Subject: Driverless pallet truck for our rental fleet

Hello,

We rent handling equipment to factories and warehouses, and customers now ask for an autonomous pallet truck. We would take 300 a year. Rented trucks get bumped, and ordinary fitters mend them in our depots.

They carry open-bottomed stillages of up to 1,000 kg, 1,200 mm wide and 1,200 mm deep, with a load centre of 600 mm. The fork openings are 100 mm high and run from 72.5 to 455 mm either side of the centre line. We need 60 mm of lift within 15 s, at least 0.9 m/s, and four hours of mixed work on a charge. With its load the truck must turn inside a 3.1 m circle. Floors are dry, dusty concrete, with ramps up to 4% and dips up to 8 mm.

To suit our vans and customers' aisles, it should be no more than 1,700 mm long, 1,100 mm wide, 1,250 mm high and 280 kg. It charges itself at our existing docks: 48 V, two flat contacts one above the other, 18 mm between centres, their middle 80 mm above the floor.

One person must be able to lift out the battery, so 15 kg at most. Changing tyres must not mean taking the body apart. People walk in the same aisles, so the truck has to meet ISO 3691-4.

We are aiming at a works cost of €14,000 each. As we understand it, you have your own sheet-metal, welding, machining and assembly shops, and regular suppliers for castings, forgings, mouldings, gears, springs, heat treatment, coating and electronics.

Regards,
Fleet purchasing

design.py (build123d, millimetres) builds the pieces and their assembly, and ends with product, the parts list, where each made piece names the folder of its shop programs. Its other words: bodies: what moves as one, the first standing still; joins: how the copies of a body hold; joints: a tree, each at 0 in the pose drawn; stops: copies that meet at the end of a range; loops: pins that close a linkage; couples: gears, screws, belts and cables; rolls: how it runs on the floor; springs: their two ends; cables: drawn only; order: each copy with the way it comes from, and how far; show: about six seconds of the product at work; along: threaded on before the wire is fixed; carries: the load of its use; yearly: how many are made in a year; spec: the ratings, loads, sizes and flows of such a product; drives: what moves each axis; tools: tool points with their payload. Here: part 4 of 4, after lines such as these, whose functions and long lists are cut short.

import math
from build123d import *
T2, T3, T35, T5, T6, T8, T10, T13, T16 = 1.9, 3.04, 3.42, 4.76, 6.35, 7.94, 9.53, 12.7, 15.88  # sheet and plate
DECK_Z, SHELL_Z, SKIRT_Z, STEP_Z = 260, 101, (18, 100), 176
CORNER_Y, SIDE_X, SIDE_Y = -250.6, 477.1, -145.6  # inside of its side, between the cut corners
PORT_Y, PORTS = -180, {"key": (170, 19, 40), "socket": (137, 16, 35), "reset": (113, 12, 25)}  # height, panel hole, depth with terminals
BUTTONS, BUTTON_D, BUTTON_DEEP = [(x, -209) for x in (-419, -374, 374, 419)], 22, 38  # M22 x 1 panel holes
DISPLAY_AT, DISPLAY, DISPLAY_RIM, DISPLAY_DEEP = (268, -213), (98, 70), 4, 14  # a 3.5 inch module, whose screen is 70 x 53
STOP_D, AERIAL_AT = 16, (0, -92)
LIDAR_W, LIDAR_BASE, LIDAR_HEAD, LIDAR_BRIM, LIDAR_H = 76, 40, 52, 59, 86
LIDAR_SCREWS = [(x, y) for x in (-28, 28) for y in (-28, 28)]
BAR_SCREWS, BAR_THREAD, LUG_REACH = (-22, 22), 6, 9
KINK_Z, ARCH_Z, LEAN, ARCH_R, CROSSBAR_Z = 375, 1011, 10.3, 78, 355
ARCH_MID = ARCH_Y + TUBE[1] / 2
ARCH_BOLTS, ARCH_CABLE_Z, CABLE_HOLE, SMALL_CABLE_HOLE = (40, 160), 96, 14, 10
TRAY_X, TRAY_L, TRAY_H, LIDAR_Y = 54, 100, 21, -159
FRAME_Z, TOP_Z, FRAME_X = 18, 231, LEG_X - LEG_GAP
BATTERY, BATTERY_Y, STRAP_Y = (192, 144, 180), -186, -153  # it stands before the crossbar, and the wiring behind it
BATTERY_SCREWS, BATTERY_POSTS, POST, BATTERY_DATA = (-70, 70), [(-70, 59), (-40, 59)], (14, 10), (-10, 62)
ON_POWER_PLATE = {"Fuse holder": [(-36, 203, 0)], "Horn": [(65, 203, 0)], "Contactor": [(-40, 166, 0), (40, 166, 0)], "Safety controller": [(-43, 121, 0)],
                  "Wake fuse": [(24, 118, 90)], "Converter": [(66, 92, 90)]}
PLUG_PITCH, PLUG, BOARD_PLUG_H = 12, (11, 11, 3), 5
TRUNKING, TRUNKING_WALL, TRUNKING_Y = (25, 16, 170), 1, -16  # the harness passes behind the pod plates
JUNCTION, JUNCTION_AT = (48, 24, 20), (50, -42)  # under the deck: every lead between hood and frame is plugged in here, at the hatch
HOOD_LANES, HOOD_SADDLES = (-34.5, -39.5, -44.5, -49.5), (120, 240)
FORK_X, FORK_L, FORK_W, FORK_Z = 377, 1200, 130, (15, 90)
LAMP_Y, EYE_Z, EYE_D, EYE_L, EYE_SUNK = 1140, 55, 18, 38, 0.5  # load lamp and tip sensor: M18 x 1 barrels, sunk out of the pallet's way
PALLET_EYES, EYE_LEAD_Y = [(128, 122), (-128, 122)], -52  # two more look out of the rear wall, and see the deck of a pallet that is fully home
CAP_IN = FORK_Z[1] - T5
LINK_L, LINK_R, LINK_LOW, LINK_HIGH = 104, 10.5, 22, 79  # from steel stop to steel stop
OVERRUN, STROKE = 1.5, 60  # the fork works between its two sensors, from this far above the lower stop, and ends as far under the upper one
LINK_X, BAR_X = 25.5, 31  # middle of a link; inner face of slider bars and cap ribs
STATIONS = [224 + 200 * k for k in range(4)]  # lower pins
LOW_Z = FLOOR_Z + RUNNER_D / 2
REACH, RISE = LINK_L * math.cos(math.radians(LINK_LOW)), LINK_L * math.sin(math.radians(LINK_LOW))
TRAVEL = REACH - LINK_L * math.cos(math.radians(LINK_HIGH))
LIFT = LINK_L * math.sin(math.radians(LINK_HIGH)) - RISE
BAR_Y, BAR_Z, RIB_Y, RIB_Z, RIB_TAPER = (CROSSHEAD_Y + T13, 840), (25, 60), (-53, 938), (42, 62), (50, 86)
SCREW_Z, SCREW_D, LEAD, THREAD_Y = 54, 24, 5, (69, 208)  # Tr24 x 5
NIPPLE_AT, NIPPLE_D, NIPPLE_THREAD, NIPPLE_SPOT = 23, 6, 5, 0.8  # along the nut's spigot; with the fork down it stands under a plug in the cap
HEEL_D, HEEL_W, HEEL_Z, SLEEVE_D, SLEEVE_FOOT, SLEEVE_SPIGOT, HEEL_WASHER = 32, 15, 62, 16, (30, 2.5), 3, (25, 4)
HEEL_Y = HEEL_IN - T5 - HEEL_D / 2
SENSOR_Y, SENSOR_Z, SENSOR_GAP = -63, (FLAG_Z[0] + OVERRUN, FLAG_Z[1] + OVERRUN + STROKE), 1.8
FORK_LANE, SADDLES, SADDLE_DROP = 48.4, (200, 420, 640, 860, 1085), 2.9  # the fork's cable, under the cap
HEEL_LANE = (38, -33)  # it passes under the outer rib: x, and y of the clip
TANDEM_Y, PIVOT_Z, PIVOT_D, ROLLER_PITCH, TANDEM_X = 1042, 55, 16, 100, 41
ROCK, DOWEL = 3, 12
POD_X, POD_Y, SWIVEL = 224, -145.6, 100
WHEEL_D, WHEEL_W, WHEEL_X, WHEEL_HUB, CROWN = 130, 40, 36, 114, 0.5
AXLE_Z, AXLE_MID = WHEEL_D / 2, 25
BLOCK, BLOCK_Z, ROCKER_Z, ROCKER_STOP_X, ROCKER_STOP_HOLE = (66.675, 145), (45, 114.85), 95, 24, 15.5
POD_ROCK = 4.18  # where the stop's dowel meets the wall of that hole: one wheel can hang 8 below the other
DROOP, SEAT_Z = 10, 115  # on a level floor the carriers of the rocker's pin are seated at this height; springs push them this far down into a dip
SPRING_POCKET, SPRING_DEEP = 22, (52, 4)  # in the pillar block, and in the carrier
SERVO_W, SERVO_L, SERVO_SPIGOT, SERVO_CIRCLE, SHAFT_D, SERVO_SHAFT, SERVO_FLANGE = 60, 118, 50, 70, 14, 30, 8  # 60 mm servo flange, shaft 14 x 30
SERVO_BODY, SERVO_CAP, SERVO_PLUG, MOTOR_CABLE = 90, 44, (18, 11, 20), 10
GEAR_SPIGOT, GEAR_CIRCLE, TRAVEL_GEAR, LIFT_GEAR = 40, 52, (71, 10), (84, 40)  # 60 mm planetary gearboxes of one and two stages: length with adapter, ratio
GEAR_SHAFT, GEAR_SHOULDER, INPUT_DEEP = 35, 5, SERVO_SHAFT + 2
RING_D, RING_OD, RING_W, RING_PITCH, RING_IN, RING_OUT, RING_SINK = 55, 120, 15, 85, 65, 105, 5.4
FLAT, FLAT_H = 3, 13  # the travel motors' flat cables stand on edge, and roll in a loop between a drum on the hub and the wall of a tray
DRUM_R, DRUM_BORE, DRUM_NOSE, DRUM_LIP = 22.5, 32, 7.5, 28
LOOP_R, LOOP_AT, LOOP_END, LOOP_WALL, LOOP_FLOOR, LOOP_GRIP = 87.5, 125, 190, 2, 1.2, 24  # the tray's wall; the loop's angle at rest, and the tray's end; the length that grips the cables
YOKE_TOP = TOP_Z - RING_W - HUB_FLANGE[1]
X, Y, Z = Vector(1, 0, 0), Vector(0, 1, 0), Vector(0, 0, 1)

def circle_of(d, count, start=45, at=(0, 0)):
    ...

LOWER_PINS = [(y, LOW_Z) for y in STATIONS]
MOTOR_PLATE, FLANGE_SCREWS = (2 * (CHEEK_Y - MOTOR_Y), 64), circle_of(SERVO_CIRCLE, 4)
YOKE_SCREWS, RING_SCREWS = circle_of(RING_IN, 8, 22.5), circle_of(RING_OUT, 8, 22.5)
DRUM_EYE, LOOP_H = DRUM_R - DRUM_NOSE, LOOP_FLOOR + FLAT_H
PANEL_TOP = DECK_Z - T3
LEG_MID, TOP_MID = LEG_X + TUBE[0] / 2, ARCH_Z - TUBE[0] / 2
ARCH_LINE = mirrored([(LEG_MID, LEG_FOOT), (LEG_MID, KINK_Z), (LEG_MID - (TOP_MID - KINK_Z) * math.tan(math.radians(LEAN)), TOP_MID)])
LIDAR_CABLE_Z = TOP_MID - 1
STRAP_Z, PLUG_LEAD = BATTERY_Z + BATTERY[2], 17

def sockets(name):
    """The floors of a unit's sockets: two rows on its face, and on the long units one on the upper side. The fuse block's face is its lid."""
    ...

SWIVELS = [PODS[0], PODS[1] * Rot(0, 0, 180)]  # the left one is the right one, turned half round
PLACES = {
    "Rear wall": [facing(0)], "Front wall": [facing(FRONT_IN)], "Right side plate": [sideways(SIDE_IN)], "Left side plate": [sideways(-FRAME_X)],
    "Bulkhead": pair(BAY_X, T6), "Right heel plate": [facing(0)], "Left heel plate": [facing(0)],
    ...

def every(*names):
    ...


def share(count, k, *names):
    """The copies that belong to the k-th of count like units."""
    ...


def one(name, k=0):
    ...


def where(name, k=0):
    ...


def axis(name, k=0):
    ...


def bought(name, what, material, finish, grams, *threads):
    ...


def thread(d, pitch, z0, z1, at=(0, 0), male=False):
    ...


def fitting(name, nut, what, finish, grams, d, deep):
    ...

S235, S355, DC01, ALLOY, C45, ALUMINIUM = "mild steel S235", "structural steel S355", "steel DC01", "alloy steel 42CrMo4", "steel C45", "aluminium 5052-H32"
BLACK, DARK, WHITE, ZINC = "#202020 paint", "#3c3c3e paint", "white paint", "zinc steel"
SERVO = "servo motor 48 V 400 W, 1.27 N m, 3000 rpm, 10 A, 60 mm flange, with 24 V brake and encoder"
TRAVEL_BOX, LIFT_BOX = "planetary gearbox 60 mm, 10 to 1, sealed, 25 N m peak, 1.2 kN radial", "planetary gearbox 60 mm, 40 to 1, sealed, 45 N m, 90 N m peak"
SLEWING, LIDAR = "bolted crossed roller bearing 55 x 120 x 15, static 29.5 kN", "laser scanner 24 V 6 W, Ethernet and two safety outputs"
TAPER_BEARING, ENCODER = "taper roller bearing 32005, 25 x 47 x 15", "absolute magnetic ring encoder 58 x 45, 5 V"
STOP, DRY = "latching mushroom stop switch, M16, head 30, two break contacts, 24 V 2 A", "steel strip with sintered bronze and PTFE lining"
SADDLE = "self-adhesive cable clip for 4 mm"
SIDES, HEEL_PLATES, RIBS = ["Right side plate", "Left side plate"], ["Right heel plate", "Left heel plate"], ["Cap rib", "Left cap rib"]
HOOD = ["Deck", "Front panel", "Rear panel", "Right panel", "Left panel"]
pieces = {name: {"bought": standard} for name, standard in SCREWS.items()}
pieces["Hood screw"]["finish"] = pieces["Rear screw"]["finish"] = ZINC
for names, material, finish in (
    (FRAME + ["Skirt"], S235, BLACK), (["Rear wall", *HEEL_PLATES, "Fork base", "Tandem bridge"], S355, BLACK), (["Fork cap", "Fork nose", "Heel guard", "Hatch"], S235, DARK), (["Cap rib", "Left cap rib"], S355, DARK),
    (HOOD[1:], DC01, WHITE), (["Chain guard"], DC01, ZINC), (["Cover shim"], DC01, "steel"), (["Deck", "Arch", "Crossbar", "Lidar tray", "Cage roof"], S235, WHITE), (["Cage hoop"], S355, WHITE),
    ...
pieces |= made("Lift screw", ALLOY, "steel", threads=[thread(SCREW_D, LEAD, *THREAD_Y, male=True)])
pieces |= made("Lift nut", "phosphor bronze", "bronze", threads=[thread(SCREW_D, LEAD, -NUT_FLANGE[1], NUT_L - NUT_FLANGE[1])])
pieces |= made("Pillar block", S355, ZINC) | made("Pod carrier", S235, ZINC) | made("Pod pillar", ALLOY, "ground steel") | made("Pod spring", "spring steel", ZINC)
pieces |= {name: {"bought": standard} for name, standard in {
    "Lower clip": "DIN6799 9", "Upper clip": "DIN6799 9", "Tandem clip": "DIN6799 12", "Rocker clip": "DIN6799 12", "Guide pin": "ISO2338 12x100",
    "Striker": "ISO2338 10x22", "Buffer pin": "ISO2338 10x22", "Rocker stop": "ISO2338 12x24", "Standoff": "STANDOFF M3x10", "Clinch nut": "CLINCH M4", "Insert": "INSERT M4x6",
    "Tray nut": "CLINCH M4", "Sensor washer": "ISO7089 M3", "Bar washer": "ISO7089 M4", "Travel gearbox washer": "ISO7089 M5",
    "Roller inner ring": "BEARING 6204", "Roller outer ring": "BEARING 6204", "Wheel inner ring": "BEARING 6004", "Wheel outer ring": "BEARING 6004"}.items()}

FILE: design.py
for part in (
    bought("Link bush", "wrapped composite bush 12 x 14 x 10", DRY, "tin-plated steel", 3), bought("Roller bush", "wrapped composite bush 12 x 14 x 10", DRY, "tin-plated steel", 3),
    bought("Heel bush", "wrapped composite bush 16 x 18 x 15", DRY, "tin-plated steel", 6),
    bought("Tandem bush", "flanged composite bush 16 x 18 x 12, flange 24", DRY, "tin-plated steel", 6), bought("Rocker bush", "flanged composite bush 16 x 18 x 12, flange 24", DRY, "tin-plated steel", 6),
    bought("Thrust cup", TAPER_BEARING, "bearing steel 100Cr6", "ground steel", 42), bought("Thrust cone", TAPER_BEARING, "bearing steel 100Cr6", "ground steel", 72),
    bought("Shaft seal", "radial shaft seal 25 x 40 x 7", "rubber NBR", "black rubber", 8),
    bought("Slewing outer ring", SLEWING, "bearing steel", "ground steel", 631),
    bought("Slewing inner ring", SLEWING, "bearing steel", "ground steel", 369, *[thread(5, 0.8, 0, RING_W, p) for p in YOKE_SCREWS]),
    bought("Servo", SERVO, "aluminium, iron and copper", "black paint", 1350), bought("Servo rotor", SERVO, "steel and magnets", "steel", 350),
    bought("Travel gearbox", TRAVEL_BOX, "steel and aluminium", "aluminium", 680, *[thread(5, 0.8, 0, -10, p) for p in FLANGE_SCREWS],
           *[thread(5, 0.8, -TRAVEL_GEAR[0], 12 - TRAVEL_GEAR[0], p) for p in FLANGE_SCREWS]),
    bought("Travel input", TRAVEL_BOX, "steel", "steel", 100), bought("Travel output", TRAVEL_BOX, "steel", "steel", 270, thread(5, 0.8, GEAR_SHAFT - 0.3, GEAR_SHAFT - 12)),
    bought("Lift gearbox", LIFT_BOX, "steel and aluminium", "aluminium", 800, *[thread(5, 0.8, 0, -10, p) for p in circle_of(GEAR_CIRCLE, 4)],
           *[thread(5, 0.8, -LIFT_GEAR[0], 12 - LIFT_GEAR[0], p) for p in FLANGE_SCREWS]),
    bought("Lift input", LIFT_BOX, "steel", "steel", 100), bought("Lift output", LIFT_BOX, "steel", "steel", 400),
    bought("Travel key", "parallel key DIN 6885 A 5 x 5 x 25", C45, "steel", 5), bought("Lift key", "parallel key DIN 6885 A 5 x 5 x 25", C45, "steel", 5),
    bought("Servo key", "parallel key DIN 6885 A 5 x 5 x 20", C45, "steel", 4), bought("Chain", "roller chain 06B-1, simplex, 42 pitches with its connecting link", "steel", "steel", 165),
    bought("Wheel sprocket", "plate sprocket 06B-1, 26 teeth, bore 46, four holes", C45, "steel", 125), bought("Pinion", "sprocket 06B-1, 13 teeth, bore 14 with keyway", C45, "blackened steel", 125),
    bought("Roller shim", "shim ring DIN 988 20 x 28 x 1", "spring steel", "steel", 2), bought("Axle washer", "large washer ISO 7093 M8", "steel", ZINC, 6),
    bought("Pinion washer", "penny washer M5, 20 x 1.2", "steel", ZINC, 3), bought("Heel washer", "thick washer DIN 7349 M10", "steel", ZINC, 13),
    bought("Carrier bush", "wrapped composite bush 16 x 18 x 20", DRY, "tin-plated steel", 8), bought("Pillar washer", "large washer ISO 7093 M8", "steel", ZINC, 6),
    bought("Hood shim", "pack of slotted shims 25 x 35 for M5, made up to the gap", "steel", ZINC, 24), bought("Leg shim", "pack of slotted shims 35 x 35 for M8, made up to the gap", "steel", ZINC, 16),
    bought("Grease nipple", "cone-head grease nipple with short M6 thread", "steel", ZINC, 3, thread(NIPPLE_D, 1, 0, -NIPPLE_THREAD, male=True)),
    bought("Grease plug", "flush screw plug M18 x 1, hexagon socket", "steel", "blackened steel", 7, thread(EYE_D, 1, 0, EYE_SUNK - T5, male=True)),
    bought("Glide pad", "self-adhesive glide pad 60 x 30 x 1", "UHMW polyethylene", "black plastic", 1.7), bought("Trunking", "self-adhesive mini trunking 25 x 16, with lid", "PVC", "grey plastic", 19),
    bought("Hood junction", "self-adhesive junction box with four keyed sockets, 60 V 8 A", "PA66", "black plastic", 30), bought("Hood saddle", SADDLE, "PA66", "black plastic", 0.3),
    bought("Servo plug", "right-angle hybrid plug for power, brake and encoder, keyed, 30 A peak", "zinc die casting", "zinc", 18),
    bought("Battery plug", "touch-proof right-angle battery plug, keyed, 100 A", "PA66 and copper", "orange plastic", 25),
    bought("Buffer", "rubber sleeve 16 x 9.6 x 14", "rubber NBR", "black rubber", 2), bought("Ring lug", "right-angle ring terminal 6 mm2, M5", "copper", "tin", 3),
    bought("Guard spacer", "steel spacer 16 x 8.4 x 12", "steel", ZINC, 14), bought("Cable saddle", SADDLE, "PA66", "black plastic", 0.3), bought("Heel saddle", SADDLE, "PA66", "black plastic", 0.3),
    bought("Encoder ring", ENCODER, "steel", "blackened steel", 62), bought("Encoder reader", ENCODER.replace("ring encoder 58 x 45", "encoder read head"), "zinc die casting", "zinc", 32),
    bought("Limit sensor", "flush inductive proximity sensor 24 V, 4 mm range, on a slotted foot", "zinc die casting", "zinc", 25),
    bought("Lidar", LIDAR, "aluminium", "black paint", 380, *[thread(4, 0.7, 0, 8, p) for p in LIDAR_SCREWS]), bought("Lidar window", LIDAR, "PC", "#b4141c plastic", 15),
    bought("Battery", "LiFePO4 battery 48 V 20 Ah, 60 A, with protection board, thermistor, 80 A fuse, CAN gauge, handle and touch-proof sockets", "steel case", "#28508c paint", 10000,
           *[thread(6, 1, BATTERY[2], BATTERY[2] - 10, (x, STRAP_Y - BATTERY_Y)) for x in BATTERY_SCREWS]),
    bought("Travel drive", "two-channel servo drive 48 V, 2 x 15 A, 30 A peak, CAN, braking chopper, inrush limiter, separate brake supply, encoder repeat outputs, wired safe stop 1 and safe torque off", "aluminium", "black anodised", 420),
    bought("Lift drive", "servo drive 48 V, 15 A, 30 A peak, CAN, inrush limiter, separate brake supply, wired safe stop 1 and safe torque off", "aluminium", "black anodised", 220),
    bought("Converter", "DC converter 48 V to 24 V, 6 A, with remote on and two diode-isolated inputs", "aluminium", "aluminium", 280), bought("Contactor", "two-pole contactor 48 V 100 A, 24 V coil", "PBT", "grey plastic", 190),
    bought("Fuse holder", "fuse block with minus bar, 60 A 58 V main fuse, 30 A and 5 A fuses", "PBT", "black plastic", 140), bought("Wake fuse", "fuse holder with 5 A 58 V blade fuse", "PBT", "black plastic", 20),
    bought("Safety controller", "safety controller 24 V 3 W, two channels, delayed outputs, 3 A brake relay, speed monitor for four encoders, with Ethernet switch", "PC", "yellow plastic", 230),
    bought("Horn", "warning sounder 24 V 1 W", "ABS", "black plastic", 30), bought("Computer", "fanless computer 24 V 15 W with wireless LAN and inertial sensor", "aluminium", "aluminium", 520),
    bought("Display", "touch display module 3.5 inch, 24 V 2 W, with adhesive gasket", "glass and ABS", "black plastic", 90),
    bought("Light strip", "self-adhesive LED strip 24 V 1 W", "silicone", "white plastic", 3), bought("Floor lamp", "self-adhesive LED lamp, blue, 24 V 1 W", "PC", "#3050ff plastic", 8),
    bought("Stop button", STOP, "PA6", "black plastic", 14, thread(STOP_D, 1, 0, -20, male=True)), bought("Stop head", STOP, "PA6", "#d81e24 plastic", 6),
    fitting("Aerial", "Console nut", "dome aerial 2.4 and 5 GHz", "black plastic", 40, STOP_D, 12),
    fitting("Load lamp", "Load lamp nut", "flush diffuse load sensor M18, 24 V 0.5 W, with amber lamp", "#d8901e plastic", 30, EYE_D, EYE_L),
    fitting("Pallet sensor", "Pallet sensor nut", "flush diffuse sensor M18, 24 V", "black plastic", 30, EYE_D, EYE_L),
    fitting("Tip sensor", "Tip sensor nut", "photoelectric sensor M18, 24 V", "black plastic", 30, EYE_D, EYE_L),
    fitting("Button", "Button nut", "flush push button 22 mm, 24 V", "white plastic", 35, BUTTON_D, 20),
    fitting("Key switch", "Key switch nut", "key switch 19 mm, 48 V 2 A", "black plastic", 40, PORTS["key"][1], 16),
    fitting("Service socket", "Socket nut", "service socket M16 with cap, Ethernet and two touch-proof charging contacts, 58 V 5 A", "black plastic", 25, PORTS["socket"][1], 16),
    fitting("Reset button", "Reset nut", "brake release button 12 mm, 24 V", "stainless steel", 12, PORTS["reset"][1], 16),
    bought("Arch plug", "hole plug 20 mm, flat head 24, panel 0.8 to 3.2", "PA66", "black plastic", 1.3),
    bought("Bolt cap", "hole plug 16 mm, flat head 20, panel 0.8 to 3.2", "PA66", "white plastic", 1),
    bought("Lidar cable bush", "open grommet for a 10 hole", "rubber EPDM", "white rubber", 0.3), bought("Leg cable bush", "open grommet for a 14 hole", "rubber EPDM", "black rubber", 0.8),
    bought("Bulkhead bush", "open grommet for a 10 hole", "rubber EPDM", "black rubber", 0.4),
):
    pieces |= part

TOP_STOP = -TRAVEL * 360 / LEAD  # the screw's angle at the upper stop, and at the upper sensor
LIFTED = (math.sqrt(LINK_L**2 - (RISE + OVERRUN + STROKE)**2) - REACH) * 360 / LEAD
STEER = 90 * (WHEEL_X + WHEEL_W / 2) / AXLE_Z  # what a wheel turns while its pod swivels a quarter turn
bodies, joints, joins, stops, loops, couples, drives, springs, order = {"frame": every("Rear wall")}, [], [], [], [], [], [], [], []


def joint(name, kind, on, copies, at, way, **more):
    bodies[name] = copies
    joints.append({"name": name, "type": kind, "on": on, "moves": name, "at": list(at), "axis": list(way), **more})


def join(how, firsts, seconds):
    """Each of the first copies to its own share of the second ones."""
    joins.extend([a, seconds[k * len(seconds) // len(firsts)], how] for k, a in enumerate(firsts))


def put(copies, way=None, travel=0, **more):
    return {"put": copies, **({"from": list(way), "travel": travel} if way is not None else {}), **more}


def along(copies, *moves):
    return {"put": copies, "path": [list(move) for move in moves]}


def group(name, *steps):
    return {"group": name, "steps": list(steps)}


def outward(copies, travel, sign=1):
    """Copies that each come in along their own axis, one step for each direction."""
    ways = {}
    for copy in copies:
        name, k = copy.rsplit("-", 1)
        ways.setdefault(tuple(round(v, 4) + 0 for v in axis(name, int(k) - 1) * sign), []).append(copy)
    return [put(same, way, travel) for way, same in ways.items()]


def gearmotor(name, on, k, kind, j, output, ratio):
    """The servo's rotor, keyed in the gearbox's input, follows the gearbox's output."""
    joint(name, "hinge", on, [one("Servo rotor", k), one("Servo key", k), one(f"{kind} input", j)], where("Servo", k), axis("Servo", k))
    couples.append({"follows": name, "drive": output, "ratio": ratio, "between": [one(f"{kind} input", j), one(f"{kind} output", j)], "unit": True})
    return [group(name, put([one("Servo", k), one("Servo rotor", k)]), *outward([one("Servo key", k)], 10)), put([f"@{name}"], -axis("Servo", k), 40), *outward(share(6, k, "Servo screw"), 20),
            *outward([one("Servo plug", k)], 15)]


# The frame is MIG welded in a fixture, with both fork bases
for name in (*HEEL_PLATES, "Bulkhead", "Top plate", "Battery floor"):
    join("weld", every(name), every("Rear wall"))
for names in (SIDES, ["Corner cover"], ["Fork base"]):
    join("weld", every(*names), every(*HEEL_PLATES))
for name in ("Corner shelf", "Top plate", "Front wall", "Right side plate"):
    join("weld", every("Corner web"), [one(name)])
for name in ("Bulkhead", "Corner shelf", "Top plate", "Battery floor"):
    join("weld", every(name), every("Front wall"))
join("weld", every("Corner shelf"), every(*SIDES))
join("weld", every("Corner cover"), every(*SIDES))
join("weld", every("Tandem bridge"), every("Fork base"))
join("weld", every(*SIDES, *HEEL_PLATES, "Bulkhead"), every("Top plate"))
join("weld", every("Bulkhead"), every("Battery floor"))
order += [put(every("Rear wall")), put(every("Bulkhead", *HEEL_PLATES), -Y, 30), put(every(*SIDES), -Y, 30), put(every("Battery floor"), -Z, 30), put(every("Front wall"), -Y, 30),
          put(every("Corner shelf"), -Z, 110), put(every("Corner web"), Z, 120), put(every("Corner cover"), Z, 70), put(every("Top plate"), Z, 30), put(every("Fork base"), Y, 30), put(every("Tandem bridge"), Z, 20)]
order += [along(every("Computer"), X * 2, -Z * 130), *outward(every("Computer screw"), 12), *outward(every("Limit sensor"), 20), *outward(every("Sensor washer"), 30), *outward(every("Sensor screw"), 40),
          put(every("Pallet sensor"), Y, 45), put(every("Pallet sensor nut"), -Y, 35), *outward(every("Bulkhead bush"), 10)]

for f, side in enumerate(("right", "left")):
    def mine(*names):
        return share(2, f, *names)

    # Tandem
    tandem, x = f"{side} tandem", (1 - 2 * f) * FORK_X
    joint(tandem, "hinge", "frame", mine("Tandem plate", "Tandem bush", "Roller axle", "Roller inner ring", "Roller spacer", "Roller shim"), (x, TANDEM_Y, PIVOT_Z), X,
          range=[-ROCK, ROCK], holds_by="load")  # the floor under both rollers holds it level, and swings it over sills and dips
    stops += [{"joint": tandem, "at": a, "between": mine("Tandem plate")[:1] + mine("Tandem bridge")} for a in (-ROCK, ROCK)]
    right, left = mine("Tandem plate")
    join("press", mine("Tandem bush"), mine("Tandem plate"))
    join("press", mine("Roller axle") * 2, [right, left])
    for r in (2 * f, 2 * f + 1):
        joint(f"load roller {r + 1}", "hinge", tandem, share(4, r, "Roller hub", "Roller tyre", "Roller outer ring"), where("Roller axle", r), X)
        rings = list(zip(share(4, r, "Roller inner ring"), share(4, r, "Roller outer ring")))
        shims = share(4, r, "Roller shim")
        order.append(group(f"load roller {r + 1}", put([one("Roller hub", r)]), put([one("Roller tyre", r)], in_place="poured"), put(list(rings[0]), -X, 20),
                           put([one("Roller spacer", r)], X, 70), put(list(rings[1]), X, 20), put([one("Roller axle", r)], X, 110),
                           put(shims[:1], -X, 15), put(shims[1:], X, 15)))
    order += [group(tandem, put([right]), put([f"@load roller {2 * f + 1}"], -X, 15), put([f"@load roller {2 * f + 2}"], -X, 15), put([left], -X, 15), *outward(mine("Tandem bush"), 15)),
              put([f"@{tandem}"], -Z, 80), put(mine("Tandem pivot"), X * (1 - 2 * f), 130), put(mine("Tandem clip"), -Z, 70)]  # it comes out the same way, with the fork up

    # Lift: servo, gearbox, screw, nut, slider, links, cap
    screw, slider, cap = f"{side} lift screw", f"{side} slider", f"{side} fork"
    joint(screw, "hinge", "frame", mine("Lift screw", "Thrust cone", "Lift output", "Lift key"), where("Lift screw", f), Y, range=[TOP_STOP, 0])
    joint(slider, "slide", "frame", mine("Slider bar", "Crosshead", "Lift nut", "Grease nipple", "Nut screw", "Lower pin", "Lower clip"), (x, STATIONS[0], LOW_Z), Y, range=[0, TRAVEL])
    joint(cap, "slide", "frame", mine("Fork cap", "Fork nose", *RIBS, "Heel guard", "Upper pin", "Upper clip", "Heel sleeve", "Heel washer", "Heel screw", "Glide pad", "Grease plug",
                                      "Load lamp", "Load lamp nut", "Tip sensor", "Tip sensor nut", "Floor lamp", "Cable saddle", "Heel saddle"),
          (x, HEEL_Y, HEEL_Z), Z, range=[0, LIFT])
    couples.append({"follows": slider, "drive": screw, "ratio": -LEAD / 360, "between": mine("Lift nut", "Lift screw")})
    stops += [{"joint": slider, "at": a, "between": [mine("Slider bar")[0], mine("Guide pin")[0]]} for a in (0, TRAVEL)]
    # The drive limits the current to this peak, 14 A. It allows 20 N m when lowering, and crawls with 15 N m over the last 5 mm at each end: a stop that is met takes 10 kN at most
    drives.append({"joint": screw, "by": [one("Servo", 4 + f), one("Servo rotor", 4 + f)], "rated": 45, "peak": 65, "speed": 450, "brake": True})
    join("weld", mine("Slider bar"), mine("Crosshead"))
    join("weld", mine("Fork nose", *RIBS, "Heel guard"), mine("Fork cap"))  # the reamed ribs are pinned in a jig, and stitch welded between their holes
    join("glue", mine("Floor lamp"), mine("Fork nose"))
    join("glue", mine("Cable saddle", "Glide pad"), mine("Fork cap"))
    join("glue", mine("Heel saddle"), mine(RIBS[f]))
    for k in range(8 * f, 8 * f + 8):
        link, at = f"link {k + 1}", Vector(x + LINK_X * (1 - k % 2 * 2), *LOWER_PINS[k % 8 // 2])
        joint(link, "hinge", slider, share(16, k, "Lift link", "Link bush"), at, X, range=[0, LINK_HIGH - LINK_LOW])
        loops.append({"between": [link, cap], "at": list(at + Vector(0, REACH, RISE)), "axis": list(X)})
        order.append(group(link, put([one("Lift link", k)]), put(share(16, k, "Link bush"), X, 15)))
    for k in range(4 * f, 4 * f + 4):
        joint(f"slider roller {k + 1}", "hinge", slider, share(8, k, "Slider roller", "Roller bush"), where("Slider roller", k), X)
        order.append(group(f"slider roller {k + 1}", put([one("Slider roller", k)]), put([one("Roller bush", 2 * k)], -X, 15), put([one("Roller bush", 2 * k + 1)], X, 15)))
    heel_steps = []
    for k in (2 * f, 2 * f + 1):
        joint(f"heel roller {k + 1}", "hinge", cap, share(4, k, "Heel roller", "Heel bush"), where("Heel roller", k), X)
        heel_steps += [group(f"heel roller {k + 1}", put([one("Heel roller", k)]), *outward([one("Heel bush", k)], 20), *outward([one("Heel sleeve", k)], 25, -1)),
                       along([f"@heel roller {k + 1}"], axis("Heel sleeve", k) * (SLEEVE_SPIGOT + 0.5), -Y * 2, -Z * 70), along([one("Heel washer", k)], -Y * 2, -Z * 70), *outward([one("Heel screw", k)], 45)]
    near, far = zip(mine("Thrust cup"), mine("Thrust cone"))
    bars, pins = mine("Slider bar"), mine("Upper pin")
    order += [
        group(f"{side} seal", put(mine("Seal cover")), put(mine("Shaft seal"), Y, 10)),
        group(screw, put(mine("Thrust block")), put(list(near), Y, 45), put(mine("Lift screw"), Y, 60), put(list(far), Y, 185),
              put(mine("Cover shim"), Y, 170), put([f"@{side} seal"], Y, 170), put(mine("Cover screw"), Y, 25)),  # the end play is measured with the cover on, and the shims made up to it
        group(slider, put(mine("Crosshead")), put(bars[:1], X, 10), put(bars[1:], -X, 10), *[put([f"@link {k + 1}"], Z, 60) for k in range(8 * f, 8 * f + 8)],
              *[put([f"@slider roller {k + 1}"], -Z, 40) for k in range(4 * f, 4 * f + 4)], put(mine("Lower pin"), -X, 100), put(mine("Lower clip"), -Z, 30),
              put(mine("Guide block"), -Z, 40), put(mine("Guide pin"), X, 100), put(mine("Lift nut"), -Y, 45), put(mine("Nut screw"), -Y, 25), put(mine("Grease nipple"), Z, 15),
              put([f"@{screw}"], -Y, 130)),
        group(cap, put(mine("Fork cap")), put(mine(*RIBS), -Z, 80), put(mine("Fork nose"), Y, 20), put(mine("Heel guard"), Z, 20),
              put(mine("Tip sensor"), Y, 45), along(mine("Tip sensor nut"), -Y * 40, -Z * 60), put(mine("Load lamp", "Grease plug"), Z, 45), put(mine("Load lamp nut"), -Z, 75),
              put(mine("Floor lamp", "Cable saddle", "Heel saddle", "Glide pad"), -Z, 75), put([f"@{slider}"], -Z, 80),
              along(pins[::2], -X * 28, -Z * 80), along(pins[1::2], X * 28, -Z * 80), put(mine("Upper clip"), -Z, 70)),
        along([f"@{cap}"], Y * 18, Z * 60, Y * 60, Z * 60), put(mine("Guide screw"), -Z, 25), put(mine("Thrust screw"), -Y, 35),
        group(f"{side} lift drive", put(mine("Lift gearbox", "Lift input", "Lift output")), *gearmotor(f"{side} lift motor", "frame", 4 + f, "Lift", f, screw, LIFT_GEAR[1]),
              put(mine("Gearbox plate"), Y, 40), put(mine("Lift gearbox screw"), Y, 15), put(mine("Lift key"), Z, 10)),
        along([f"@{side} lift drive"], -Y * 39, -Z * 160), along(mine("Gearbox plate screw")[:2], -Y * 15, -Z * 40), along(mine("Gearbox plate screw")[2:], -Y * 75, X * (10 - 20 * f), Z * 160),
        along(mine("Heel track"), -Y * 3, -Z * 165), put(mine("Track screw"), -Y, 15), *heel_steps,
    ]

for inner, outer in (("Link bush", "Lift link"), ("Roller bush", "Slider roller"), ("Heel bush", "Heel roller"), ("Guide pin", "Guide block"),
                     ("Shaft seal", "Seal cover"), ("Thrust cone", "Lift screw"), ("Roller outer ring", "Roller hub"),
                     ("Wheel outer ring", "Wheel hub"), ("Battery plug", "Battery"), ("Servo plug", "Servo"),
                     ("Wheel axle", "Axle block"), ("Rocker bush", "Axle block"), ("Pod pillar", "Pillar block"), ("Carrier bush", "Pod carrier"),
                     ("Rocker stop", "Axle block"), ("Striker", "Pod yoke"), ("Buffer pin", "Pod plate"), ("Buffer", "Buffer pin"), ("Standoff", "Power plate"),
                     ("Clinch nut", "Deck"), ("Tray nut", "Drive tray")):
    join("press", every(inner), every(outer))
join("press", every("Insert"), every("Console"))  # knurled inserts, melted in
join("glue", every("Encoder ring"), every("Swivel hub"))  # retaining compound
join("glue", every("Cable drum"), every("Swivel hub"))
join("overmould", every("Roller tyre", "Wheel tyre"), every("Roller hub", "Wheel hub"))
join("weld", every("Pod cheek"), every("Axle block"))
join("weld", every("Motor plate"), every("Pod cheek"))
join("weld", every("Pillar block"), every("Pod yoke"))  # MIG, a fillet of 5 all round

# Pods: each is steered by the difference of its two wheels, and has no motor for that.
# The truck's weight, even empty, keeps the carriers seated; where the floor falls away under a pod, its springs keep the wheels down
# For new tyres the truck is jacked up with its pods straight, the servos are unplugged, and a second jack takes the rocker while the pillars' screws come out:
# it is lowered with its wheels and carriers, the way it came in
for p, side in enumerate(("right", "left")):
    def mine(*names):
        return share(2, p, *names)

    swivel, suspension, rocker, x = f"{side} swivel", f"{side} suspension", f"{side} rocker", (1 - 2 * p) * POD_X
    joint(swivel, "hinge", "frame", mine("Pod yoke", "Swivel hub", "Cable drum", "Slewing inner ring", "Yoke screw", "Striker", "Encoder ring")
          + mine("Pillar block", "Pod pillar", "Pillar washer", "Pillar screw", "Pod spring"), (x, POD_Y, TOP_Z), Z, range=[-SWIVEL, SWIVEL], holds_by="load")
    joint(suspension, "slide", swivel, mine("Pod carrier", "Carrier bush", "Rocker pin", "Rocker clip"), (x, POD_Y, ROCKER_Z), Z, range=[-DROOP, 0])
    joint(rocker, "hinge", suspension, mine("Axle block", "Pod cheek", "Motor plate", "Wheel axle", "Rocker bush", "Rocker stop", "Wheel inner ring", "Axle washer", "Axle screw", "Chain", "Travel gearbox", "Travel gearbox screw")
          + mine("Guard spacer", "Chain guard", "Wheel spacer", "Travel gearbox washer") + share(3, p, "Servo", "Servo screw", "Servo plug"), (x, POD_Y, ROCKER_Z), Y, range=[-POD_ROCK, POD_ROCK], holds_by="load")
    stops += [{"joint": swivel, "at": a, "between": [one("Striker", p), buffer]} for a, buffer in zip((SWIVEL, -SWIVEL), mine("Buffer"))]
    stops += [{"joint": suspension, "at": a, "between": [mine("Pod carrier")[0], mine(name)[0]]} for a, name in ((0, "Pillar block"), (-DROOP, "Pillar washer"))]
    stops += [{"joint": rocker, "at": a, "between": [stop, carrier]} for a, stop, carrier in zip((-POD_ROCK, POD_ROCK), mine("Rocker stop"), mine("Pod carrier"))]
    cradle = [put(mine("Axle block")), put(mine("Pod cheek"), Z, 20), *outward(mine("Motor plate"), 20), put(mine("Wheel axle"), X, 130), *outward(mine("Rocker bush", "Rocker stop"), 20)]
    gear, carriers = [], []
    for k in (2 * p, 2 * p + 1):
        foot = Vector(where("Pod spring", k))
        springs.append({"copy": one("Pod spring", k), "from": [swivel, list(foot + Z * sum(SPRING_DEEP))], "to": [suspension, list(foot)]})
        order.append(group(f"carrier {k + 1}", put([one("Pod carrier", k)]), *outward(share(4, k, "Carrier bush"), 25)))
        carriers.append(put([f"@carrier {k + 1}"], -PLACES["Pod carrier"][k].y_axis.direction, 20))
    for w in (2 * p, 2 * p + 1):
        wheel, pinion, out = f"wheel {w + 1}", f"pinion {w + 1}", axis("Wheel hub", w)
        joint(wheel, "hinge", rocker, share(4, w, "Wheel hub", "Wheel tyre", "Wheel sprocket", "Sprocket screw", "Wheel outer ring"), where("Wheel hub", w), X)
        joint(pinion, "hinge", rocker, share(4, w, "Pinion", "Travel output", "Travel key", "Pinion washer", "Pinion screw"), where("Pinion", w), X)
        couples.append({"follows": pinion, "drive": wheel, "between": share(4, w, "Pinion", "Wheel sprocket"), "belt": one("Chain", w)})
        drives.append({"joint": wheel, "by": [one("Servo", w), one("Servo rotor", w)], "rated": 22, "peak": 45, "speed": 900, "brake": True})
        rings = list(zip(share(4, w, "Wheel inner ring"), share(4, w, "Wheel outer ring")))
        order += [group(f"gearmotor {w + 1}", put(share(4, w, "Travel gearbox", "Travel input", "Travel output")),
                        *gearmotor(f"travel motor {w + 1}", rocker, w, "Travel", w, pinion, TRAVEL_GEAR[1] * round(out.X)), *outward([one("Travel key", w)], 10)),
                  group(wheel, put([one("Wheel hub", w)]), put([one("Wheel tyre", w)], in_place="poured"), put(list(rings[0]), -out, 20), put([one("Wheel spacer", w)], out, 45),
                        put(list(rings[1]), out, 25), put([one("Wheel sprocket", w)], out, 15), put(share(4, w, "Sprocket screw"), out, 15))]
        cradle += [put([f"@gearmotor {w + 1}"], -out, 190), put(share(4, w, "Travel gearbox washer"), out, 25), put(share(4, w, "Travel gearbox screw"), out, 25)]
        gear += [put([f"@{wheel}"], out, 60), *[put([one(name, w)], out, 25) for name in ("Pinion", "Pinion washer", "Pinion screw")], put([one("Chain", w)], in_place="wound"),
                 *[put([one(name, w)], out, 30) for name in ("Axle washer", "Guard spacer", "Chain guard", "Axle screw")]]
    order += [group(rocker, *cradle, *gear, *carriers, put(mine("Rocker pin"), Y, 230), put(mine("Rocker clip"), -Z, 70), put(mine("Pod spring"), Z, 10)),
              group(f"{side} yoke", put(mine("Pod yoke")), put(mine("Pillar block"), -Z, 70), put(mine("Pod pillar"), -Z, 50),
                    put(mine("Striker"), Z, 30)),  # the striker is pressed in on the bench, down to the anvil under the yoke's tongue
              group(f"{side} pod", put(mine("Pod plate")), put(mine("Slewing outer ring", "Slewing inner ring"), -Z, 20), put(mine("Ring screw"), -Z, 25), put(mine("Buffer pin"), -Z, 30), put(mine("Buffer"), -Z, 20),
                    put(mine("Swivel hub"), -Z, 35), put([f"@{side} yoke"], -Z, 20), put(mine("Yoke screw"), -Z, 30), put(mine("Encoder ring"), Z, 20),
                    put(mine("Encoder reader", "Cable tray"), Z, 30), put(mine("Cable drum"), Z, 45), put(mine("Reader screw", "Cable tray screw"), Z, 15)),
              put([f"@{side} pod"], Z, 210), put(mine("Pod bolt"), Z, 25),
              along([f"@{rocker}"], -Z * 90, X * (1 - 2 * p) * 2.5, -Z * 120), put(mine("Pillar washer"), -Z, 25), put(mine("Pillar screw"), -Z, 40),
              group(f"{side} drives", put(mine("Drive tray")), *outward(mine("Tray nut"), 10), *outward(mine("Travel drive", "Lift drive"), 20), *outward(mine("Drive screw"), 40)),
              put([f"@{side} drives"], Z, 150), put(mine("Tray screw"), Z, 15)]

# Power, covers and arch. The hood is TIG welded from inside; arch, tray and cage are TIG welded and dressed
join("weld", every(*HOOD[1:]), every("Deck"))
join("weld", every("Right panel", "Left panel"), every("Front panel"))
join("weld", every("Right panel", "Left panel"), every("Rear panel"))
join("weld", every("Crossbar", "Lidar tray"), every("Arch"))
join("weld", every("Cage hoop"), every("Lidar tray"))
join("weld", every("Cage hoop"), every("Cage roof"))
join("glue", every("Light strip"), every("Corner lens"))
join("glue", every("Display", "Hood junction", "Hood saddle"), every("Deck"))
join("glue", every("Trunking"), every("Top plate"))
join("snap", every("Arch plug", "Bolt cap", "Lidar cable bush", "Leg cable bush"), every("Arch"))
join("snap", every("Bulkhead bush"), every("Bulkhead"))
order += [
    group("charger", put(every("Charging block")), put(every("Charging bar"), -Y, 15), put(every("Bar washer", "Ring lug"), Y, 10), put(every("Bar screw", "Terminal screw"), Y, 15)),
    put(["@charger"], -Y, 20), put(every("Charging screw"), -Y, 20),
    group("power", put(every("Power plate")), put(every("Standoff"), Y, 15), put(every(*ON_POWER_PLATE), -Y, 20), put(every("Unit screw"), -Y, 55),
          put(every("Control board"), -Y, 15), put(every("Board screw"), -Y, 10)),
    along(["@power"], -Y * 30, Z * 220), put(every("Power plate screw"), -Y, 70),
    group("arch", put(every("Arch")), put(every("Crossbar"), Y, 60), put(every("Lidar tray"), -Y, 20), put(every("Cage hoop"), Z, 20), put(every("Cage roof"), Z, 20),
          put(share(2, 1, "Lidar", "Lidar window"), -Y, 100), put(share(2, 1, "Lidar screw"), -Z, 25), *outward(every("Arch plug", "Lidar cable bush"), 12)),
    put(["@arch"], Z, 300), put(every("Leg shim"), Y, 45), *outward(every("Leg bolt"), 35), *outward(every("Bolt cap"), 12), along(every("Leg cable bush"), -X * 16, -Z * 110),
    put(every("Trunking"), Z, 20), put(every("Skirt"), -Y, 190), put(every("Skirt screw"), -Y, 15),
    *[step for k in (0, 1) for step in (group(f"light {k + 1}", put([one("Corner lens", k)]), *outward([one("Light strip", k)], 10)), put([f"@light {k + 1}"], -axis("Light strip", k), 40))],
    put(every("Lens screw"), -Z, 90),
    group("hood", put(every("Deck")), put(every("Front panel", "Rear panel"), -Z, 20), put(every("Right panel", "Left panel"), -Z, 20), put(every("Clinch nut", "Hood junction", "Hood saddle"), -Z, 25),
          put(every("Display", "Button"), Z, 45), put(every("Button nut"), -Z, 45), put(every("Key switch", "Service socket", "Reset button"), X, 45),
          put(every("Key switch nut", "Socket nut", "Reset nut"), -X, 45)),
    along(["@hood"], Z * 82, -Y * 120, Z * 150), *outward(every("Hood screw"), 12), put(every("Hood shim"), -Z, 45), put(every("Rear screw"), Y, 20),
    # The battery goes in last, straight down through the hatch, and is changed that way: no fixed wire lies in its way, and its plugs isolate it
    put(every("Battery"), Z, 250), put(every("Battery strap"), Z, 70), put(every("Battery screw"), Z, 40),
    group("scanner", put(every("Scanner bracket")), put(share(2, 0, "Lidar", "Lidar window"), Z, 30), put(share(2, 0, "Lidar screw"), -Z, 15)),
    put(["@scanner"], Z, 60), put(every("Bracket screw"), Z, 50), put(every("Battery plug"), Z, 60),
    group("hatch", put(every("Console")), put(every("Insert"), -Z, 10), put(share(2, 0, "Stop button", "Stop head"), Z, 40), put(share(2, 1, "Stop button", "Stop head"), Z, 40), put(every("Aerial"), Z, 20),
          put(every("Console nut"), -Z, 50), put(every("Hatch"), -Z, 10), put(every("Console screw"), -Z, 12)),
    along(["@hatch"], Z * 6, -Y * 58, Z * 60), put(every("Hatch screw"), Z, 12),
]

# ---- Cables
def cable(d, *way, finish="black rubber"):
    """Straights with bends of three diameters. A corner is a point of the frame or (body, point); an end may be a unit, at its nearest socket."""
    way = [p if isinstance(p, str) else (p[0], Vector(p[1])) if isinstance(tuple(p)[0], str) else ("frame", Vector(p)) for p in way]
    for end, corner in ((0, 1), (-1, -2)):
        if isinstance(way[end], str):
            name, k = way[end].rsplit("-", 1)
            planes = [Plane(PLACES[name][int(k) - 1] * place) for place in sockets(name)]
            plane = min(planes, key=lambda plane: math.hypot(*tuple(plane.to_local_coords(way[corner][1]))[:2]))
            way[end], way[corner] = ("frame", plane.origin), ("frame", plane.origin + plane.z_dir * plane.to_local_coords(way[corner][1]).Z)
    legs = [(q - p).normalized() for (_, p), (_, q) in zip(way, way[1:])]
    through = [(*way[0], legs[0])]
    for (body, p), a, b in zip(way[1:], legs, legs[1:]):
        reach = 3 * d * math.tan(math.radians(a.get_angle(b)) / 2)
        through += [(body, p - a * reach, a), (body, p + b * reach, b)]
    through.append((*way[-1], legs[-1]))
    through = [q for p, q in zip([None] + through, through) if not p or (q[1] - p[1]).length > 0.5]
    return {"d": d, "finish": finish, "through": [[body, [round(v, 2) for v in p], [round(v, 3) for v in a]] for body, p, a in through]}


def leads(*way):
    """A lamp's two wires, one above the other."""
    return [cable(1.5, *[p if isinstance(p, str) else (p[0], Vector(p[1]) + Z * dz) for p in way], finish=finish) for dz, finish in ((0.8, RED), (-0.8, "black rubber"))]


def on(name, k, *point):
    return (PLACES[name][k] * Pos(*point)).position


# Rails
#   48 V, 60 A: battery (80 A fuse inside) > two plugs > fuse block, a red and a black wire of 10 mm2 each way. From there 5 A in the mean and 60 A at the drives' limit,
#               in 10 mm2 throughout, through contactor 1 to the travel drives and on to the lift drives; 25 A (30 A fuse) through contactor 2 from the charging bars,
#               which stay dead until the truck has docked; 5 A fuses to the converter and to the service socket's charging contacts.
#   24 V, 6 A: converter > control board (5 A fuse) > computer, safety controller with both scanners, the drives' logic, lamps and sensors (2 A in all).
#              The key switch turns the converter on; without 24 V both contactors are open and all brakes closed. With a flat battery the dock wakes the truck through
#              the converter's second input, by 6 mm2 as far as the 5 A wake fuse and in the return; away from the dock a hand charger on the service socket does.
#   24 V for the brakes, 2 A: the safety controller's two-channel relay > control board > the drives' separate brake supplies. It has no other source, so the brakes
#              close when that relay drops, whatever the board's chip or a drive does. The brake release button closes it at rest, with the torque off.
#              A trunk (24 V, brake supply, return, CAN, safe stop 1, two lines of safe torque off) runs from the board to each travel drive, and on to its lift drive.
#   5 V, 0.1 A: on the control board. Every other cable has several cores, its return among them, or is a lamp's pair of wires.
# Loads
#   Travel motors 1 to 4 (10 A, 30 A peak), each with brake and encoder: a channel of its side's travel drive, by a flat high-flex hybrid cable, 3 x 13, 1.5 mm2 a phase.
#   It is gripped in the drum and in the tray and never twists: over the swivel's 200 degrees its loop, of radius 28 or 31, rolls some 45 degrees along the tray.
#   Below the drum it lies loose in the servo's corner, and lifts out of it as the rocker droops.
#   Lift motors 5 and 6, each with brake and encoder: its side's lift drive, by a round hybrid cable. That drive's inputs take the two limit sensors,
#   and the travel drive's the swivel encoder and the corner light.
#   Safety controller: stop buttons (two channels, in series), both scanners, the forks' cables (tip sensor, load lamp, floor lamps), the pallet sensors, and each travel
#   drive's repeat of its encoders. Its wired safe stop 1 has the drives ramp down into battery and choppers. At rest, after 1 s, or at once if a wheel does not follow
#   the ramp, it drops the brake supply, contactor 1 and the safe torque off of all four drives, and the brakes close by their springs.
#   Through the hood's junction: buttons, brake release, display and service Ethernet to the safety controller, key switch to the converter, charging contacts to the fuse block.
#   Horn and contactor 2: the board's outputs. Aerial and the battery's gauge: computer.
RED, GREY, ORANGE = "red rubber", "grey rubber", "orange rubber"
EYE_END = FORK_L - EYE_SUNK - EYE_L
KEY_Z, SOCKET_Z, RESET_Z = [z for z, _, _ in PORTS.values()]
HOOD_Z, GAP_X, CAP_LANE_Z, HEEL_LANE_Z = PANEL_TOP - SADDLE_DROP, SIDE_X - 10, CAP_IN - SADDLE_DROP, RIB_Z[0] - SADDLE_DROP
FLAT_Z = TOP_Z + T10 + LOOP_FLOOR + FLAT_H / 2
LANES = [(TRUNKING_Y + y, TOP_Z + 4.2) for y in (-8.3, -2, 3.7, 8.8)] + [(TRUNKING_Y + 4.6 * k, TOP_Z + 11.5) for k in range(-2, 3)]  # y and z, in two layers in the trunking


def flat_cable(k, j):
    """From a travel motor up the hub, round the drum, back along the tray's wall, and on to the drive."""
    swivel, rocker = [f"{('right', 'left')[k]} {body}" for body in ("swivel", "rocker")]
    nose, inner, outer, loop = DRUM_NOSE + FLAT * (j + 0.5), DRUM_R + FLAT * (j + 0.5), LOOP_R - FLAT * (j + 0.5), LOOP_AT - 3 * j

    def at(x, y, z=FLAT_Z, body="frame"):
        return (body, (SWIVELS[k] * Pos(x, y, z)).position)

    def arc(body, angle, x, y, heading):
        place = SWIVELS[k] * Rot(0, 0, angle) * Pos(x, y, FLAT_Z) * Rot(0, 0, heading)
        return [body, [round(v, 2) for v in place.position], [round(v, 3) for v in place.x_axis.direction]]

    plug = on("Servo", 2 * k + (j + k) % 2, -25.2, 25.2, -SERVO_BODY)
    rise = cable(FLAT, (rocker, plug), (rocker, (at(32 * j - 16, 0)[1].X, plug.Y, plug.Z)), at(0, -nose, YOKE_TOP - 4, swivel), at(0, -nose, body=swivel), at(DRUM_EYE, -nose, body=swivel))
    tail = cable(FLAT, at(0, outer), at(105 - FLAT * j, outer), at(105 - FLAT * j, 30 - PLUG_PITCH * j), at(162, 30 - PLUG_PITCH * j), one("Travel drive", k), finish=ORANGE)
    wrap = [arc(swivel, a, inner, 0, 90) for a in (0, 25)]
    turn = [arc("frame", loop, inner, 0, 90), arc("frame", loop, (inner + outer) / 2, (outer - inner) / 2, 0), arc("frame", loop, outer, 0, -90)]
    return tail | {"through": rise["through"] + wrap + turn + tail["through"]}


def lane(k, x):
    """A corner in line with a lane of the trunking."""
    return (x, *LANES[k])


def to_junction(s, k, x, *way):
    """A lead that hangs in the hood, joins its lane at x, and ends in the junction's side."""
    return cable(4, *way, (s * x, HOOD_LANES[k], HOOD_Z), (JUNCTION_AT[0] + s * JUNCTION[0] / 2, HOOD_LANES[k], HOOD_Z), finish=GREY)


cables = [
    *[flat_cable(k, j) for k in (0, 1) for j in (0, 1)],
    # The hood's own leads come off with it
    cable(4, (GAP_X, PORT_Y - PORTS["reset"][1] / 2, RESET_Z), (GAP_X, -207, RESET_Z), (GAP_X, -207, KEY_Z), (GAP_X, PORT_Y - PORTS["key"][1] / 2, KEY_Z), finish=GREY),
    cable(4, (GAP_X, PORT_Y, KEY_Z + PORTS["key"][1] / 2), (GAP_X, PORT_Y, DECK_Z - 14), on("Button", 3, 30, 0, -14), on("Button", 3, BUTTON_D / 2, 0, -14), finish=GREY),
    *[cable(4, on("Button", k, BUTTON_D / 2, 0, -14), on("Button", k + 1, -BUTTON_D / 2, 0, -14), finish=GREY) for k in (0, 2)],
    *[to_junction(1, k, 389 - 3 * k, (x, PORT_Y - PORTS["socket"][1] / 2, SOCKET_Z), (x, -201, SOCKET_Z), (x, -201, HOOD_Z), (x, SIDE_Y + 3 * k, HOOD_Z)) for k, x in enumerate((GAP_X + 4.5, GAP_X - 4.5))],
    *[to_junction(s, j, x, on("Button", k, 0, BUTTON_D / 2, -10), on("Button", k, 0, 113, HOOD_Z - DECK_Z)) for s, j, x, k in ((1, 2, 381, 3), (-1, 0, 374, 0))],
    to_junction(1, 3, 376, on("Display", 0, DISPLAY[0] / 2 - DISPLAY_RIM, 25, HOOD_Z - DECK_Z), (402, DISPLAY_AT[1] + 25, HOOD_Z), (402, -84, HOOD_Z)),
    # The hatch's link keeps behind the scanner as the hatch slides forward, and its two leads hang in loops that let it be lifted off and unplugged
    cable(4, on("Stop button", 1, 0, 5, -23), on("Stop button", 1, 0, 47, -23), on("Stop button", 0, 0, 47, -23), on("Stop button", 0, 0, 5, -23), finish=GREY),
    cable(4, on("Stop button", 0, 0, 5, -30), (-48, -103, 278), (-67, -94, 50), (-79, -76, 65), (-79, -67, 115), "Safety controller-1", finish=GREY),
    cable(3, on("Aerial", 0, 0, 0, -12), (0, -92, 156), (-36, -94, 177), (-99, -24, 237), lane(7, -124), lane(7, -313), (-363, -60, 244), (-402, -91, 221), (-433, -148, 120), "Computer-1"),
    # Battery and deck scanner are unplugged to come out; every other lead keeps behind or beside their way
    cable(6, on("Battery plug", 0, 20, 0, PLUG_LEAD), (-70, -104, 220), (-66, -30, 238), "Fuse holder-1", finish=RED),
    cable(6, on("Battery plug", 1, 20, 0, PLUG_LEAD), (-40, -104, 220), (-42, -30, 238), "Fuse holder-1"),
    cable(3, on("Battery", 0, *BATTERY_DATA, BATTERY[2] - PLUG[2]), (-10, -124, 207), (-96, -17, 238), lane(8, -125), lane(8, -314), (-395, -81, 241), (-433, -160, 137), "Computer-1", finish=GREY),
    cable(5, on("Lidar", 0, 0, LIDAR_W / 2, 12), (0, -126, 229), (-19, -67, 127), "Safety controller-1"),
    # 48 V
    cable(6, "Fuse holder-1", (-30, -30, 233), (-36, -60, 233), (-34, -83, 172), "Contactor-1", finish=RED),
    cable(6, "Fuse holder-1", (-54, -30, 233), (-49, -60, 233), (-46, -83, 172), "Contactor-1"),
    cable(5, "Fuse holder-1", (-18, -30, 239), (14, -78, 211), (34, -71, 160), "Contactor-2", finish=RED),
    cable(5, "Fuse holder-1", (-6, -30, 239), (6, -56, 225), (22, -87, 172), "Contactor-2"),
    cable(5, on("Ring lug", 0, LUG_REACH, 0, 12), on("Ring lug", 0, LUG_REACH, 0, 27), (78, -264, 234), (119, -264, 234), (119, -140, 234), (101, -110, 245), (34, -67, 172), "Contactor-2", finish=RED),
    cable(5, on("Ring lug", 1, LUG_REACH, 0, 12), on("Ring lug", 1, LUG_REACH, 0, 27), (86, -269, 234), (125, -269, 234), (125, -137, 234), (98, -108, 235), (58, -66, 172), "Contactor-2"),
    cable(5, "Fuse holder-1", (6, -30, 241), (34, -63, 216), (60, -63, 122), "Converter-1", finish=RED),
    cable(4, "Fuse holder-1", (-78, -30, 233), (32, -68, 247), "Hood junction-1", finish=RED),
    cable(5, "Contactor-2", (22, -81, 160), (30, -63, 124), "Wake fuse-1", finish=RED),
    cable(3, "Wake fuse-1", (30, -41, 112), (60, -52, 110), "Converter-1", finish=RED),
    cable(5, "Contactor-2", (58, -83, 160), (72, -60, 122), "Converter-1"),
    cable(3, "Hood junction-1", (68, -61, 247), (77, -53, 124), (72, -44, 110), "Converter-1", finish=GREY),
    # 24 V and signals
    cable(4, "Converter-1", (60, -52, 62), (-74, -41, 36), "Control board-1", finish=RED),
    cable(4, "Control board-1", (-59, -38, 36), (68, -48, 146), (71, -44, 197), "Horn-1", finish=GREY),
    cable(3, "Control board-1", (-44, -33, 36), (-17, -45, 70), (46, -68, 160), "Contactor-2", finish=GREY),
    cable(4, "Control board-1", (-22, -35, 36), (-19, -77, 115), "Safety controller-1", finish=GREY),
    cable(3, "Safety controller-1", (-31, -66, 115), (-46, -66, 160), "Contactor-1", finish=GREY),
    cable(5, "Hood junction-1", (44, -65, 247), (-7, -76, 127), "Safety controller-1", finish=GREY),
    cable(4, "Control board-1", (-36, -75, 86), (-61, -60, 214), lane(3, -101), lane(3, -322), (-412, -85, 242), (-433, -136, 127), "Computer-1", finish=GREY),
    cable(4, "Safety controller-1", (-67, -74, 127), (-96, -32, 240), lane(6, -122), lane(6, -312), (-392, -94, 238), (-433, -124, 176), "Computer-1", finish=GREY),
    cable(3, on("Pallet sensor", 0, 0, 0, -EYE_L), on("Pallet sensor", 0, 0, 0, EYE_LEAD_Y + EYE_SUNK), (98, -52, 122), (18, -70, 113), (-43, -67, 115), "Safety controller-1", finish=GREY),
    cable(3, on("Pallet sensor", 1, 0, 0, -EYE_L), on("Pallet sensor", 1, 0, 0, EYE_LEAD_Y + EYE_SUNK), (-98, -52, 122), (-87, -62, 121), (-67, -70, 115), "Safety controller-1", finish=GREY),
    cable(5, on("Lidar", 1, 0, 5, 0), (0, LIDAR_Y + 13, LIDAR_CABLE_Z), (0, ARCH_MID, LIDAR_CABLE_Z), (ARCH_LINE[2][0] - 35, ARCH_MID, TOP_MID), (ARCH_LINE[2][0] + 6.3, ARCH_MID - 14, TOP_MID - 34.5),
          (LEG_MID, ARCH_MID - 14, KINK_Z), (LEG_MID, ARCH_MID - 14, 150), (LEG_MID + 3, ARCH_MID, ARCH_CABLE_Z), (440, -88, 96), (404, -77, 144), (367, -75, 250), lane(3, 330),
          lane(3, 107), (40, -41, 225), (-31, -77, 127), "Safety controller-1"),
]
AISLE = {  # between the power plate and the trunking, on the right and on the left
    "plus": ([(-22, -85, 172), lane(0, 100)], [(-58, -87, 172), (-95, -48, 235), lane(0, -135)]),
    "minus": ([(-22, -69, 160), (-21, -81, 188), lane(1, 98)], [(-58, -67, 160), (-53, -80, 180), (-90, -44, 234), lane(1, -132)]),
    "trunk": ([(-16, -62, 86), (50, -69, 177), (117, -18, 256), lane(2, 138)], [(-72, -37, 86), (-87, -43, 94), (-93, -43, 107), (-93, -23, 237), lane(2, -115)]),
    "repeat": ([lane(4, 120), (50, -67, 211), (-7, -70, 115)], [lane(4, -134), (-98, -55, 235), (-55, -71, 127)]),
    "fork": ([lane(5, 67), (-43, -77, 127)], [lane(5, -131), (-97, -30, 235), (-79, -75, 127)]),
}

for k, (side, s) in enumerate((("right", 1), ("left", -1))):
    def bay(*corners):
        return [(s * x, y, z) for x, y, z in corners]

    def in_fork(*corners):
        return [(f"{side} fork", (s * (FORK_X + x), y, z)) for x, y, z in corners]

    travel, lift = one("Travel drive", k), one("Lift drive", k)
    under_cap = in_fork((EYE_D / 2, EYE_END + 5, EYE_Z), (24, EYE_END + 5, EYE_Z), (34, 1135, CAP_LANE_Z), (FORK_LANE, 1105, CAP_LANE_Z), (FORK_LANE, 110, CAP_LANE_Z), (FORK_LANE - 1, 66, HEEL_LANE_Z),
                        (HEEL_LANE[0], 32, HEEL_LANE_Z), (HEEL_LANE[0], -42, HEEL_LANE_Z), (35, -62, HEEL_LANE_Z))
    cables += [
        cable(4, on("Encoder reader", k, 63, 0, T10 + 2.2), on("Encoder reader", k, 100, 0, T10 + 2.2), on("Encoder reader", k, 162, -6, T10 + 2.2), travel, finish=GREY),
        cable(3, *in_fork((0, LAMP_Y + EYE_D / 2, 76), (0, EYE_END + 5, 76), (0, EYE_END + 5, EYE_Z + EYE_D / 2)), finish=GREY),
        *[lead for j in (2 * k, 2 * k + 1) for lead in leads((f"{side} fork", on("Floor lamp", j, 0, 0, 8)), (f"{side} fork", on("Tip sensor", k, 7.5 * (-1) ** j, 5, -36)))],
        cable(4, *under_cap, *bay((411.7, -160, 82), (412, -160, 98), (406, -111, 214), (369, -81, 240), (318, -25, 247), lane(5, 310)),
              *AISLE["fork"][k], "Safety controller-1", finish=GREY),  # the free span behind the heel swings with the lift
        cable(6, "Contactor-1", *AISLE["plus"][k], *bay(lane(0, 313), (361, -66, 235), (414, -81, 218), (423, -92, 188)), travel, finish=RED),
        cable(6, "Contactor-1", *AISLE["minus"][k], *bay(lane(1, 315), (363, -57, 239), (404, -82, 229), (431, -104, 188)), travel),
        cable(5, "Control board-1", *AISLE["trunk"][k], *bay(lane(2, 317), (407, -80, 235), (409, -88, 229), (417, -116, 188)), travel, finish=GREY),
        cable(4, travel, *bay((419, -128, 188), (397, -114, 228), lane(4, 313)), *AISLE["repeat"][k], "Safety controller-1", finish=GREY),
        cable(6, travel, *bay((425, -164, 176), (408, -164, 128)), lift, finish=RED),
        cable(6, travel, *bay((425, -152, 176), (408, -152, 128)), lift),
        cable(5, travel, *bay((418, -116, 176), (407, -116, 128)), lift, finish=GREY),
        cable(MOTOR_CABLE, *bay((401, -205, SCREW_Z + SERVO_W / 2), (401, -205, 91), (411, -190, 128), (447, -128, 128)), lift, finish=ORANGE),
        cable(3, *bay((431, SENSOR_Y - 6, SENSOR_Z[0]), (431, -75, 58), (405, -104, 116)), lift, finish=GREY),
        cable(3, *bay((431, SENSOR_Y - 6, SENSOR_Z[1]), (431, -73, 130), (399, -104, 128)), lift, finish=GREY),
        *leads(*[("frame", p) for p in (on("Light strip", k, 10, 0, 3), on("Light strip", k, 10, 0, 20), *bay((425, -220, 122), (406, -200, 176)))], travel),
    ]

product = {
    "name": "Autonomous pallet truck, 1,000 kg, four-wheel drive", "yearly": 300,
    "pieces": pieces, "bodies": bodies, "joins": joins, "joints": joints, "stops": stops, "loops": loops, "couples": couples, "drives": drives, "springs": springs, "cables": cables, "order": order,
    "rolls": {"along": [0, 1, 0], "wheels": [[f"wheel {k + 1}", one("Wheel tyre", k)] for k in range(4)] + [[f"load roller {k + 1}", one("Roller tyre", k)] for k in range(4)]},
    "tools": [{"on": one("Fork cap", k), "at": [x, FORK_L / 2, FORK_Z[1]], "payload_kg": 500} for k, x in enumerate((FORK_X, -FORK_X))],
    "carries": [{"on": every("Fork cap"), "newtons": 9810}],
    "show": [
        {"light": True, "move": {"roll": 500}, "seconds": 1.2},
        {"move": {"right lift screw": LIFTED, "left lift screw": LIFTED}, "seconds": 1.6},
        {"move": {"roll": 0}, "seconds": 1.2},
        {"move": {"right swivel": 90, "left swivel": 90, **{f"wheel {k + 1}": STEER * (k % 2 * 2 - 1) for k in range(4)}}, "seconds": 0.8},
        {"move": {"right swivel": 0, "left swivel": 0, **{f"wheel {k + 1}": 0 for k in range(4)}}, "seconds": 0.6},
        {"move": {"right lift screw": 0, "left lift screw": 0}, "seconds": 1.2},
    ],
    "spec": {
        "size": [965, 1500, 1113], "grams": 200000,
        "volts": 48, "watts": 1600, "run_hours": 4,  # all four wheels at their rating; a shift draws about 240 W in the mean
        "work": [{"drive": f"{side} lift screw", "by": "motor", "out": f"{side} fork", "travel": 60, "newtons": 4905, "rated": 45000} for side in ("right", "left")],
    },
}
